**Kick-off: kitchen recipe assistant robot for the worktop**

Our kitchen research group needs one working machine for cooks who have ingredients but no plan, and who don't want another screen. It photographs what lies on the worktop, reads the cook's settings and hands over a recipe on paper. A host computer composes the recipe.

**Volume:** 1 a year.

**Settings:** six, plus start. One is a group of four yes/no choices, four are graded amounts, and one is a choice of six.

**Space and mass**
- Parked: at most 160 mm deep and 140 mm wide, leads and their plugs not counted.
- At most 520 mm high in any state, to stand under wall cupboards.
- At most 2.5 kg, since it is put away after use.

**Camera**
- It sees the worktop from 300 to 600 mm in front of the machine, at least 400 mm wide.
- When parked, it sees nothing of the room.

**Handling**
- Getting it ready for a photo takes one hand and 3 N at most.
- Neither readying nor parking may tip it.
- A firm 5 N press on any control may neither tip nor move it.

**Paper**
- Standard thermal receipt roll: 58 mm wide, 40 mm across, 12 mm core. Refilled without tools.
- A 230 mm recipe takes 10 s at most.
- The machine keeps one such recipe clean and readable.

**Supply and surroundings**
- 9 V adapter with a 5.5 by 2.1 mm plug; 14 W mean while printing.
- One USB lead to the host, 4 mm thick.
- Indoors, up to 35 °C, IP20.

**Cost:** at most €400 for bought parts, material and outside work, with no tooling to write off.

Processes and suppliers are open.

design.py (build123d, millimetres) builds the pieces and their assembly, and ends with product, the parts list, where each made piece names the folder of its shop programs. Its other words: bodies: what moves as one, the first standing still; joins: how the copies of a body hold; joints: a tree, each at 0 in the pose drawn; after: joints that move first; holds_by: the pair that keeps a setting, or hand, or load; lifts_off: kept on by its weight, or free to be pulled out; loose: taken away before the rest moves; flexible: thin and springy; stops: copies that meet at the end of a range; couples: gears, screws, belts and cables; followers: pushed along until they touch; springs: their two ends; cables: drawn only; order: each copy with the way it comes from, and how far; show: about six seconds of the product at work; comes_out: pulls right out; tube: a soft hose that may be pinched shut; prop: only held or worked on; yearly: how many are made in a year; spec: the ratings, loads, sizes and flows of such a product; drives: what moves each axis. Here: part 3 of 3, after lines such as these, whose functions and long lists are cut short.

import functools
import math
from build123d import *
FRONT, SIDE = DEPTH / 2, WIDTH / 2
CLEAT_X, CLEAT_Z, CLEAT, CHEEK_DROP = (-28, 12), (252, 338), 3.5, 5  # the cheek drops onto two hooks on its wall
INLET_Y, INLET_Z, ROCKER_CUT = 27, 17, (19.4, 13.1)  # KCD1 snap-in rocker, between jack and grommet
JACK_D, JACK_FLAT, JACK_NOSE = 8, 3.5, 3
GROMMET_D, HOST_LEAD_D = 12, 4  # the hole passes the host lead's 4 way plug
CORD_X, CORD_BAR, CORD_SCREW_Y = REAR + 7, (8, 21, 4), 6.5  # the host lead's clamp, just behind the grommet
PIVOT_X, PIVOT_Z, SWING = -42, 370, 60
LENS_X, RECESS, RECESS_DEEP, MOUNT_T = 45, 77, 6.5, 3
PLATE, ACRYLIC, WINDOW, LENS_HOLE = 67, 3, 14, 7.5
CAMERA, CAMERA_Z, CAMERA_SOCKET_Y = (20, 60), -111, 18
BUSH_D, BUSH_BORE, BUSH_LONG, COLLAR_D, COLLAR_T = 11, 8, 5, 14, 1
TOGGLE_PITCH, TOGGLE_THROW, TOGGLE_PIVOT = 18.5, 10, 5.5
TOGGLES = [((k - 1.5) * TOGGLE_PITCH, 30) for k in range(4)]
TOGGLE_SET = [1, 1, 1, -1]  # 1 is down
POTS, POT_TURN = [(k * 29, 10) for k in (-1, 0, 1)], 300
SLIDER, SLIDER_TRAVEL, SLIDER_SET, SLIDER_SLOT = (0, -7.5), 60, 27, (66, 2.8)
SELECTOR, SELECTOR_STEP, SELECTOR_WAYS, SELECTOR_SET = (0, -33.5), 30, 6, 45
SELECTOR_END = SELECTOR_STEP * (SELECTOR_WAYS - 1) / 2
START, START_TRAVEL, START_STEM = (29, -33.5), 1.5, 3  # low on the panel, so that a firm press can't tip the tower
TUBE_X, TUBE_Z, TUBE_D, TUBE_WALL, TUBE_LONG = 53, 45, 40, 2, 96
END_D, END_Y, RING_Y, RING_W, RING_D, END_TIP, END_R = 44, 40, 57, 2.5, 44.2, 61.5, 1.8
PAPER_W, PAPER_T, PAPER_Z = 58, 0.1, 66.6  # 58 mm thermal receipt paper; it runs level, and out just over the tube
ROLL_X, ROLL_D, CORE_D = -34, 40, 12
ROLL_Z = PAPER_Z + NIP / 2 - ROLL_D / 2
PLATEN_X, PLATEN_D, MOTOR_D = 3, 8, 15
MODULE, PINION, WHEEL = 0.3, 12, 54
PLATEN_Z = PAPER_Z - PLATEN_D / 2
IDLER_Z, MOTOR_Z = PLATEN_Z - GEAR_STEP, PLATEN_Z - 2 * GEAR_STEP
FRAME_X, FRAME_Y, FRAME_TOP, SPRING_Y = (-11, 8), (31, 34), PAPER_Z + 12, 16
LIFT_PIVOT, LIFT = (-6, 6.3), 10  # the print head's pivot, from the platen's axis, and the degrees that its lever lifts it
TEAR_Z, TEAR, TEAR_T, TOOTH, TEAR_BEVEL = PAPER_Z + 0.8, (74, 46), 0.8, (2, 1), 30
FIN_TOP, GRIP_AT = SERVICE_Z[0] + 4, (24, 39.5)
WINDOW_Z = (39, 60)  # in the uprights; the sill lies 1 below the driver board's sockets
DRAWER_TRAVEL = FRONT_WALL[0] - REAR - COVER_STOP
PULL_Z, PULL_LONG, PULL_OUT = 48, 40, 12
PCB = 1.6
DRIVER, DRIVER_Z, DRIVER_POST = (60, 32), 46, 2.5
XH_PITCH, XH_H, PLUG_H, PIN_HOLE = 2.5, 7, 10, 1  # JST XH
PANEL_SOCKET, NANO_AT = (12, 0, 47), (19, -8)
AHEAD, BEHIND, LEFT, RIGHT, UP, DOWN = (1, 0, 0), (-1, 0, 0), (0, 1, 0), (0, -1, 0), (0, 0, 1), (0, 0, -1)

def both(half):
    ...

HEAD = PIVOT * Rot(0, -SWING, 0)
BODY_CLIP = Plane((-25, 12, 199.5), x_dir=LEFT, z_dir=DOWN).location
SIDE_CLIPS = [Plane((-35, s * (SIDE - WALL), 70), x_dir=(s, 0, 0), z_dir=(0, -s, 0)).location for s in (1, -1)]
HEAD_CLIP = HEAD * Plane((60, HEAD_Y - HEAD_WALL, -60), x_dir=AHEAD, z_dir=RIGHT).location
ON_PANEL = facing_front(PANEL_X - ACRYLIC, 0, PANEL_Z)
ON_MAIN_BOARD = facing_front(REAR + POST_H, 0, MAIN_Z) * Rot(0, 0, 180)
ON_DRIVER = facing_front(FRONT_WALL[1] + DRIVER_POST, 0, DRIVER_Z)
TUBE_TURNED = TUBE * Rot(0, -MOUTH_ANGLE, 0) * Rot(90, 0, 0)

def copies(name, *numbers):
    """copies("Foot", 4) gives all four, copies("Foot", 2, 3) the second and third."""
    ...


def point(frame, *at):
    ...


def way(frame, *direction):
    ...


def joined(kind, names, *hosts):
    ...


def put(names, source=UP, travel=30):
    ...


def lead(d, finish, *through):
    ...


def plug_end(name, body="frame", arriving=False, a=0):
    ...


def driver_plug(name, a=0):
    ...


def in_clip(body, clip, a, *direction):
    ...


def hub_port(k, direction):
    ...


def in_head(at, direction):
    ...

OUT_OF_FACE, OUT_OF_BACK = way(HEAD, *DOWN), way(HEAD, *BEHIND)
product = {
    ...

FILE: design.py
    "joins": [
        # The brass inserts are knurled and melted in with an iron
        *joined("press", copies("Body insert", 8), "Lower body-1"),
        *joined("press", copies("Spine insert", 8), "Spine-1"),
        *joined("press", copies("Wall insert", 4), "Inner wall left-1", "Inner wall right-1"),
        *joined("press", copies("Cheek insert", 2), "Cheek left-1", "Cheek right-1"),
        *joined("press", copies("Head insert", 12), "Head shell-1"),
        *joined("press", copies("Camera insert", 3), "Camera mount-1"),
        *joined("press", copies("Cover insert", 6), "Service cover-1"),
        *joined("press", copies("Door insert", 2) + copies("Driver insert", 4) + copies("Tear bar insert", 2), "Printer drawer-1"),
        *joined("glue", copies("Arch trim", 2), "Inner wall left-1", "Inner wall right-1"),
        ["Cable clip-4", "Head shell-1", "glue"],
        *joined("glue", copies("Post trim", 4) + copies("Waist trim", 2) + copies("Waist tenon", 4), "Lower body-1"),
        *joined("glue", copies("Cradle magnet", 2) + copies("Drawer magnet", 2) + copies("Cable clip", 3), "Lower body-1"),
        *joined("glue", copies("Drawer magnet", 3, 4), "Printer drawer-1"),
        *joined("glue", copies("Foot", 4), "Base plate-1"),
        *joined("glue", copies("Head bumper", 2), "Spine-1"),
        ["Visor-1", "Head shell-1", "glue"],
        ["Camera plate-1", "Camera mount-1", "glue"],  # peelable tape, so that the mount's screws can be reached
        # The lever's serration is drawn smooth, at its crests
        ["Slider cap-1", "Slider lever-1", "press"],
        ["Start cap-1", "Start plunger-1", "press"],
        *joined("solder", [*copies("Toggle switch", 4), *copies("Potentiometer", 3), "Slide pot-1", "Rotary switch-1", "Start switch-1", "Panel socket-2"], "Panel board-1"),
        *joined("solder", ["Inlet socket-1", "Switch socket-1", "Printer socket-1", "Panel socket-1"], "Main board-1"),
        # Plugs are held by their sprung contacts and lock ramps, and pull out by hand
        *[[f"{name} plug-{k}", f"{name} socket-{k}", "press"] for name, k in (("Inlet", 1), ("Switch", 1), ("Printer", 1), ("Panel", 1), ("Panel", 2))],
        *joined("press", ["Driver plug-1", "Motor plug-1"], "Printer driver-1"),
        ["Power plug-1", "Power jack-1", "press"],
        ["Rocker switch-1", "Lower body-1", "snap"],
        ["Grommet-1", "Lower body-1", "snap"],
        *joined("glue", ["Tube mouth-1", "Tube end-1"], "Recipe tube-1"),
        ["Recipe-1", "Recipe tube-1", "rests"],  # its curl opens it against the wall
        *joined("glue", copies("Cap ring", 2), "Tube end-1", "Tube cap-1"),
        *joined("glue", copies("Cap magnet", 2), "Tube end-1", "Tube cap-1"),
    ],
    "joints": [
        {"name": "head", "type": "hinge", "on": "frame", "moves": "head", "at": [PIVOT_X, 0, PIVOT_Z], "axis": LEFT, "range": [0, SWING], "holds_by": ["Hinge leaf-1", "Hinge band-1"]},
        # The switch's spring keeps the start button out
        {"name": "start", "type": "slide", "on": "frame", "moves": "start", "at": point(ON_PANEL, *START, ACRYLIC), "axis": BEHIND, "range": [0, START_TRAVEL],
         "holds_by": ["Start switch-1", "Start plunger-1"]},
        *[{"name": f"toggle {k}", "type": "hinge", "on": "frame", "moves": f"toggle {k}", "at": point(ON_PANEL, *at, TOGGLE_PIVOT), "axis": LEFT,
           "range": sorted([0, -2 * TOGGLE_THROW * down]), "holds_by": [f"Toggle switch-{k}", f"Toggle lever-{k}"]} for k, (at, down) in enumerate(zip(TOGGLES, TOGGLE_SET), 1)],

        *[{"name": f"knob {k}", "type": "hinge", "on": "frame", "moves": f"knob {k}", "at": point(ON_PANEL, *at, 0), "axis": AHEAD, "range": both(POT_TURN / 2),
           "holds_by": [f"Potentiometer-{k}", f"Pot shaft-{k}"]} for k, at in enumerate(POTS, 1)],
        {"name": "slider", "type": "slide", "on": "frame", "moves": "slider", "at": point(ON_PANEL, SLIDER_SET, SLIDER[1], 0), "axis": LEFT,
         "range": [end - SLIDER_SET for end in both(SLIDER_TRAVEL / 2)], "holds_by": ["Slide pot-1", "Slider lever-1"]},
        {"name": "selector", "type": "hinge", "on": "frame", "moves": "selector", "at": point(ON_PANEL, *SELECTOR, 0), "axis": AHEAD,
         "range": [end - SELECTOR_SET for end in both(SELECTOR_END)], "holds_by": ["Rotary switch-1", "Selector shaft-1"]},
        # Two pairs of magnets keep the drawer shut
        {"name": "drawer", "type": "slide", "on": "frame", "moves": "drawer", "at": [-FRONT, 0, PULL_Z], "axis": BEHIND, "range": [0, DRAWER_TRAVEL]},
        {"name": "print head", "type": "hinge", "on": "drawer", "moves": "print head", "at": [PLATEN_X + LIFT_PIVOT[0], 0, PLATEN_Z + LIFT_PIVOT[1]], "axis": RIGHT,
         "range": [0, LIFT], "after": {"drawer": DRAWER_TRAVEL}},
        *[{"name": name, "type": "hinge", "on": "drawer", "moves": name, "at": [PLATEN_X, 0, z], "axis": LEFT} for name, z in (("platen", PLATEN_Z), ("idler", IDLER_Z), ("rotor", MOTOR_Z))],
        # The paper runs on for as long as the recipe is, and is torn off upward by hand; only the length from roll to tear bar is drawn, without its curl
        {"name": "strip", "type": "slide", "on": "drawer", "moves": "strip", "at": [PLATEN_X, 0, PAPER_Z], "axis": AHEAD, "range": [0, FRONT - ROLL_X], "comes_out": True},
        {"name": "roll", "type": "hinge", "on": "drawer", "moves": "roll", "at": [ROLL_X, 0, ROLL_Z], "axis": LEFT, "lifts_off": True},
        # The tube is held by two pairs of magnets, the cap by its O-ring
        {"name": "tube", "type": "slide", "on": "frame", "moves": "tube", "at": [TUBE_X, 0, TUBE_Z], "axis": AHEAD, "range": [0, 50], "loose": True},
        {"name": "tube cap", "type": "slide", "on": "tube", "moves": "tube cap", "at": [TUBE_X, -END_Y, TUBE_Z], "axis": RIGHT, "range": [0, 25], "loose": True},
    ],
    "stops": [*[{"joint": "head", "at": at, "between": ["Stop lug-1", "Inner wall left-1"]} for at in (0, SWING)],
              {"joint": "drawer", "at": 0, "between": ["Printer drawer-1", "Lower body-1"]},
              {"joint": "drawer", "at": DRAWER_TRAVEL, "between": ["Printer drawer-1", "Service cover-1"]},
              {"joint": "print head", "at": LIFT, "between": ["Print head-1", "Printer frame-1"]}],
    "followers": [],
    "springs": [{"copy": f"Head spring-{k}", "from": ["print head", [PLATEN_X, y, PAPER_Z + PAPER_T + 3]], "to": ["drawer", [PLATEN_X, y, FRAME_TOP - 3]]}
                for k, y in enumerate(both(SPRING_Y), 1)],
    "couples": [
        {"follows": "idler", "drive": "platen", "ratio": -WHEEL / PINION, "between": ["Idler gear-1", "Platen shaft-1"]},
        {"follows": "rotor", "drive": "idler", "ratio": -WHEEL / PINION, "between": ["Feed rotor-1", "Idler gear-1"]},
        {"follows": "strip", "drive": "platen", "between": ["Paper strip-1", "Platen-1"], "friction": True},
        {"follows": "roll", "drive": "strip", "between": ["Paper roll-1", "Paper strip-1"], "friction": True},  # the strip pulls itself off the roll
    ],
    # 2.5 mN m at the motor, times 20.25, at 80% efficiency; 860 degrees a second feed 60 mm of paper
    "drives": [{"joint": "platen", "by": ["Feed motor-1", "Feed rotor-1"], "rated": 0.04, "peak": 0.06, "speed": 860, "brake": False}],
    # 9 V, 3 A: adapter, jack, inlet lead, fuse, rocker switch (switch leads), series diode, cut-off above 10 V; it feeds the Nano (by a second diode)
    # and the printer driver (printer lead, 1.3 A mean, 2.5 A peak)
    # 5 V, 0.1 A: the Nano's regulator; it feeds the panel board (panel harness)
    # 5 V, 0.5 A: the host's USB port (host lead); it feeds the hub and the webcam (camera lead)
    # Feed motor: the driver board's stepper bridge (motor lead). Print head and thermistor: the driver board (flat cable). Paper sensor: the driver board (sensor lead)
    # Toggles: D2 to D5. Knobs, slider, selector: A0 to A4. Start button: D8; the host takes the photo 3 s later. Printer: serial on D6 and D7. The Nano reaches the host through the hub
    # All leads come finished, with their plugs: they are laid in through the slits of bush, knuckle and grommet, and hang slack enough for cover and drawer
    # Panel, printer and motor bundles are drawn as one cable each; the adapter, the host and the plugs at hub, Nano and webcam are left out
    "cables": [
        lead(3, "black rubber", in_head((LENS_X, CAMERA_SOCKET_Y, CAMERA_Z + PCB + 6), UP), in_clip("head", HEAD_CLIP, 2.5, *LEFT), in_head((26, 8, -18.5), (-1, 0, 0.7)),
             in_head((8, 8, -6), (-1, 0, 0.7)), in_head((0.5, 18, 1.2), LEFT), ("frame", (-42.5, 27, 371), LEFT), ("frame", (-46.4, 37, 360), DOWN),
             ("frame", (-49.5, 26, 325), (0, -0.3, -1)), ("frame", (-50, 17.5, 240), DOWN), ("frame", (-50, 16, 208), DOWN), in_clip("frame", BODY_CLIP, 2.5, *LEFT),
             ("frame", (12, 20, 178), DOWN), ("frame", (-4, 24, 164), BEHIND), hub_port(2, BEHIND)),
        lead(4, "grey plastic", plug_end("panel"), ("frame", (4, -11, 97), AHEAD), ("frame", (18, -11, 115), UP), ("frame", (2, -8, 158), UP), plug_end("panel board", arriving=True)),
        lead(3, "black plastic", plug_end("printer"), ("frame", (-14, 26, 115), UP), ("frame", (4, 36, 140), AHEAD), ("frame", (*GRIP_AT, 115), DOWN),
             ("drawer", (*GRIP_AT, WINDOW_Z[1]), DOWN), driver_plug("Driver")),
        *[lead(1.6, f"{colour} plastic", ("frame", (13 - FRONT, INLET_Y + k, INLET_Z), AHEAD), ("frame", (-38 - k, 38, INLET_Z), LEFT), ("frame", (-37 - k, 50, 29), UP),
               in_clip("frame", SIDE_CLIPS[0], -2 - k, *LEFT), ("frame", (-34 - k, 48, 120), UP), ("frame", (-8, 36 + k, 146), RIGHT),
               plug_end("inlet", arriving=True, a=-k * XH_PITCH / 2)) for k, colour in ((1, "red"), (-1, "black"))],
        *[lead(1.6, "red plastic", ("frame", (17 - FRONT, 3.5 * k, INLET_Z), AHEAD), ("frame", (-33 - k, 14, INLET_Z), LEFT), ("frame", (-33 - k, 38, INLET_Z + 2), LEFT),
               ("frame", (-33 - k, 50, 31), UP), in_clip("frame", SIDE_CLIPS[0], 2 - k, *LEFT), ("frame", (-29 - k, 48, 104), UP), ("frame", (-8, 42, 124 + k), RIGHT),
               plug_end("switch", arriving=True, a=k * XH_PITCH / 2)) for k in (1, -1)],
        lead(3, "black rubber", hub_port(1, AHEAD), ("frame", (-18, -2, 184), RIGHT), ("frame", (-32, -19, 177), (-0.6, 0, -0.8)),
             ("frame", point(ON_MAIN_BOARD, NANO_AT[0], NANO_AT[1] - 24, PCB + 3.2), DOWN)),
        lead(HOST_LEAD_D, "black rubber", hub_port(0, AHEAD), ("frame", (-4, -20, 176), RIGHT), ("frame", (-14, -47, 150), DOWN), in_clip("frame", SIDE_CLIPS[1], 0, *RIGHT),
             ("frame", (-33, -50.5, 30), DOWN), ("frame", (-32, -39, INLET_Z + 0.5), LEFT), ("frame", (CORD_X + CORD_BAR[0] / 2, -INLET_Y, INLET_Z), BEHIND),
             ("frame", (-70, -INLET_Y, INLET_Z), BEHIND), ("frame", (-98, -16, 8), (-0.4, 1, -0.3)), ("frame", (-104, 45, 2), LEFT)),
        lead(3.5, "white plastic", ("frame", (-FRONT - JACK_NOSE - 26, INLET_Y, INLET_Z), BEHIND), ("frame", (-125, 28, 20), (-1, 0, 0)), ("frame", (-146, 42, 6), (-0.1, 1, -0.5)),
             ("frame", (-135, 85, 1.75), (0.3, 1, 0))),
        lead(1.2, "orange plastic", ("drawer", (PLATEN_X, FRAME_Y[0] - 10, MOTOR_Z - MOTOR_D / 2 - 1.2), RIGHT), ("drawer", (PLATEN_X, -18, 34), RIGHT),
             ("drawer", (6, -34, 42), (0.3, -1, 0.3)), ("drawer", (15, -39.7, 43), AHEAD), driver_plug("Motor", 1)),
        lead(1, "grey plastic", ("drawer", (PLATEN_X - 8.5, 0, PLATEN_Z - 11), DOWN), ("drawer", (PLATEN_X - 6, -8, 46), RIGHT), ("drawer", (6, -34, 46), (0.5, -1, 0)),
             ("drawer", (15, -39.7, 45), AHEAD), driver_plug("Motor", -1)),
        lead(0.3, "orange plastic", ("print head", (PLATEN_X + 7, -18, PAPER_Z + 2), AHEAD), ("drawer", (19, -22, 73), AHEAD), ("drawer", (GRIP_AT[0] + 1, -33, 75), RIGHT),
             ("drawer", (GRIP_AT[0], -GRIP_AT[1], TEAR_Z), DOWN), ("drawer", (GRIP_AT[0], -GRIP_AT[1], WINDOW_Z[1]), DOWN), ("drawer", point(ON_DRIVER, -DRIVER[0] / 2, 5, PCB + 1.2), LEFT)),
    ],
    "order": [
        {"group": "camera", "steps": [
            put("Camera mount-1"), put(copies("Camera insert", 3), way(HEAD, *UP)), put("Webcam-1", way(HEAD, *UP)), put(copies("Camera screw", 3), way(HEAD, *UP))]},
        {"group": "head", "steps": [
            put("Head shell-1"), put(copies("Head insert", 6), OUT_OF_BACK, 100), put(copies("Head insert", 7, 10), OUT_OF_FACE),
            put("Head insert-11", LEFT), put("Head insert-12", RIGHT), put("Visor-1", OUT_OF_FACE), put("Cable bush-1", LEFT),
            {"put": ["Cable clip-4"], "path": [[0, -15, 0], [70 * v for v in OUT_OF_BACK]]},
            put("@camera", OUT_OF_FACE, 50), put(copies("Mount screw", 4), OUT_OF_FACE), put("Camera plate-1", OUT_OF_FACE),
            put(["Hinge band-1", "Hinge leaf-1"], OUT_OF_BACK), put(copies("Band screw, thread lock", 2), OUT_OF_BACK), put("Head cover-1", OUT_OF_BACK), put(copies("Cover screw", 4), OUT_OF_BACK),
            put("Stop lug-1", LEFT), put("Lug screw, thread lock-1", LEFT), put("Stop lug-2", RIGHT), put("Lug screw, thread lock-2", RIGHT)]},
        *[{"group": f"wall {side}", "steps": [put(f"Inner wall {side}-1"), put(copies("Wall insert", 2 * k - 1, 2 * k), out)]}
          for side, k, out in (("left", 1, LEFT), ("right", 2, RIGHT))],
        *[{"group": f"cheek {side}", "steps": [put(f"Cheek {side}-1"), put(f"Cheek insert-{k}", BEHIND)]} for side, k in (("left", 1), ("right", 2))],
        {"group": "upper body", "steps": [
            put("Spine-1"), put(copies("Spine insert", 3), LEFT), put(copies("Spine insert", 4, 6), RIGHT), put(copies("Spine insert", 7, 8), BEHIND), put(copies("Head bumper", 2), AHEAD),
            {"put": ["@head"], "path": [[0, -BUSH_LONG - 1, 0], [60, 0, 0]]}, put(copies("Leaf screw, thread lock", 2), BEHIND),
            put("@wall left", LEFT), put(copies("Wall screw", 3), LEFT), put("@wall right", RIGHT), put(copies("Wall screw", 4, 6), RIGHT),
            put("Arch trim-1", LEFT), put("Arch trim-2", RIGHT)]},
        {"group": "panel", "steps": [
            put("Panel board-1"), put("Panel socket-2", BEHIND),
            *[put([f"Toggle switch-{k}", f"Toggle lever-{k}"], AHEAD) for k in (1, 2, 3, 4)], *[put([f"Potentiometer-{k}", f"Pot shaft-{k}"], AHEAD) for k in (1, 2, 3)],
            put(["Slide pot-1", "Slider lever-1"], AHEAD), put(["Rotary switch-1", "Selector shaft-1"], AHEAD),
            put(["Start switch-1", "Start plunger-1"], AHEAD), put("Control panel-1", AHEAD),
            put([*copies("Toggle nut", 5), *copies("Pot nut", 3), "Selector nut-1"], AHEAD),
            put(copies("Small knob", 3), AHEAD), put(copies("Knob screw, thread lock", 3), DOWN, 8),
            put(["Slider cap-1", "Start cap-1", "Selector knob-1"], AHEAD), put("Set screw, thread lock-1", way(ON_PANEL * Rot(0, 0, SELECTOR_SET), *RIGHT), 60), put("Panel plug-2", BEHIND)]},
        {"group": "main board", "steps": [put("Main board-1"), put(["Inlet socket-1", "Switch socket-1", "Printer socket-1", "Panel socket-1"], AHEAD)]},
        {"group": "service cover", "steps": [
            put("Service cover-1"), put(copies("Cover insert", 6), AHEAD), put("@main board", AHEAD), put("USB hub-1", AHEAD), put(copies("Board screw", 6), AHEAD),
            put(["Inlet plug-1", "Switch plug-1", "Printer plug-1", "Panel plug-1"], AHEAD)]},
        {"group": "roll", "steps": [put("Roll spindle-1"), put("Paper roll-1", LEFT, 70)]},
        {"group": "drawer", "steps": [
            put("Printer drawer-1"), put(copies("Door insert", 2), BEHIND), put(copies("Driver insert", 4) + copies("Drawer magnet", 3, 4), AHEAD, 50), put(copies("Tear bar insert", 2)),
            put(["Printer frame-1", "Print head-1", *copies("Head spring", 2), "Platen shaft-1", "Platen-1", "Idler gear-1", "Feed motor-1", "Feed rotor-1"], UP, 60),
            put(copies("Printer screw", 2), BEHIND, 60), put("Printer driver-1", AHEAD, 50), put(copies("Driver screw", 4), AHEAD, 50),
            put("Driver plug-1", LEFT), put("Motor plug-1", RIGHT),
            put("Tear bar-1"), put(copies("Tear bar screw", 2)), put("@roll", UP, 50), put("Paper strip-1", BEHIND, 120), put("Paper door-1", BEHIND), put(copies("Door screw", 2), BEHIND)]},
        {"group": "base", "steps": [put("Base plate-1"), put(copies("Foot", 4), DOWN)]},
        {"group": "tube end", "steps": [put("Tube end-1"), put("Cap ring-1", LEFT), put("Cap magnet-1", BEHIND)]},
        {"group": "tube cap", "steps": [put("Tube cap-1"), put("Cap ring-2", RIGHT), put("Cap magnet-2", BEHIND), put("Cap O-ring-1", LEFT, 20)]},
        {"group": "tube", "steps": [put("Recipe tube-1"), put("Tube mouth-1", way(TUBE_TURNED, *AHEAD)), put("@tube end", LEFT), put("Recipe-1", RIGHT, 90), put("@tube cap", RIGHT)]},
        put("Lower body-1"), put(copies("Body insert", 4), DOWN), put(copies("Body insert", 5, 8), BEHIND),
        put(copies("Post trim", 2), AHEAD), put(copies("Post trim", 3, 4), BEHIND), put(copies("Waist trim", 2)), put(copies("Waist tenon", 4)),
        put(copies("Cradle magnet", 2), AHEAD, 40), put(copies("Drawer magnet", 2), BEHIND, 100),
        *[{"put": [f"Cable clip-{k}"], "path": [first, [-45, 0, 0]]} for k, first in ((1, [0, 0, -20]), (2, [0, -25, 0]), (3, [0, 25, 0]))],
        {"put": ["Power jack-1"], "path": [[12, 0, 0], [0, 0, -30]]}, put("Jack nut-1", BEHIND), put(["Rocker switch-1", "Grommet-1"], BEHIND),
        put("Cord clamp-1", DOWN), put(copies("Cord screw", 2), DOWN), put("@base", DOWN), put(copies("Base screw", 4), DOWN),
        put("@upper body", UP, 40), put(copies("Spine screw", 2), BEHIND), put(copies("Waist screw", 2), LEFT), put(copies("Waist screw", 3, 4), RIGHT),
        {"put": ["@cheek left"], "path": [[0, 0, CHEEK_DROP], [0, 30, 0]]}, {"put": ["@cheek right"], "path": [[0, 0, CHEEK_DROP], [0, -30, 0]]}, put(copies("Cheek screw", 2), BEHIND),
        {"put": ["@panel"], "path": [[-70, 0, 0], [0, 0, -37], [-65, 0, 0]]}, put(copies("Panel screw", 4), BEHIND, 110),
        put("@drawer", BEHIND, 125), put("@service cover", BEHIND, 40), put(copies("Service screw", 4), BEHIND),
        put("@tube", AHEAD, 50), put("Power plug-1", BEHIND),
    ],
    "show": [
        {"move": {"head": SWING}, "seconds": 0.8},
        {"move": {"drawer": DRAWER_TRAVEL}, "seconds": 0.6},
        {"move": {"print head": LIFT}, "seconds": 0.2},
        {"move": {"print head": 0}, "seconds": 0.2},
        {"move": {"drawer": 0}, "seconds": 0.5},
        {"move": {"head": 0}, "seconds": 1},
        {"move": {"toggle 1": -2 * TOGGLE_THROW, "toggle 3": -2 * TOGGLE_THROW, "knob 1": 75, "knob 2": -75, "knob 3": -150, "slider": -37, "selector": -3 * SELECTOR_STEP}, "seconds": 1},
        {"move": {"start": START_TRAVEL}, "seconds": 0.2},
        {"move": {"start": 0}, "seconds": 0.2},
        {"move": {"platen": 360}, "seconds": 0.8, "steady": True},
        {"move": {"tube": 50}, "seconds": 0.6},
        {"move": {"tube cap": 25}, "seconds": 0.4},
    ],
    "spec": {"size": [None, 2 * END_TIP, 457], "grams": 1850, "volts": 9, "watts": 14, "ip": 20},
}
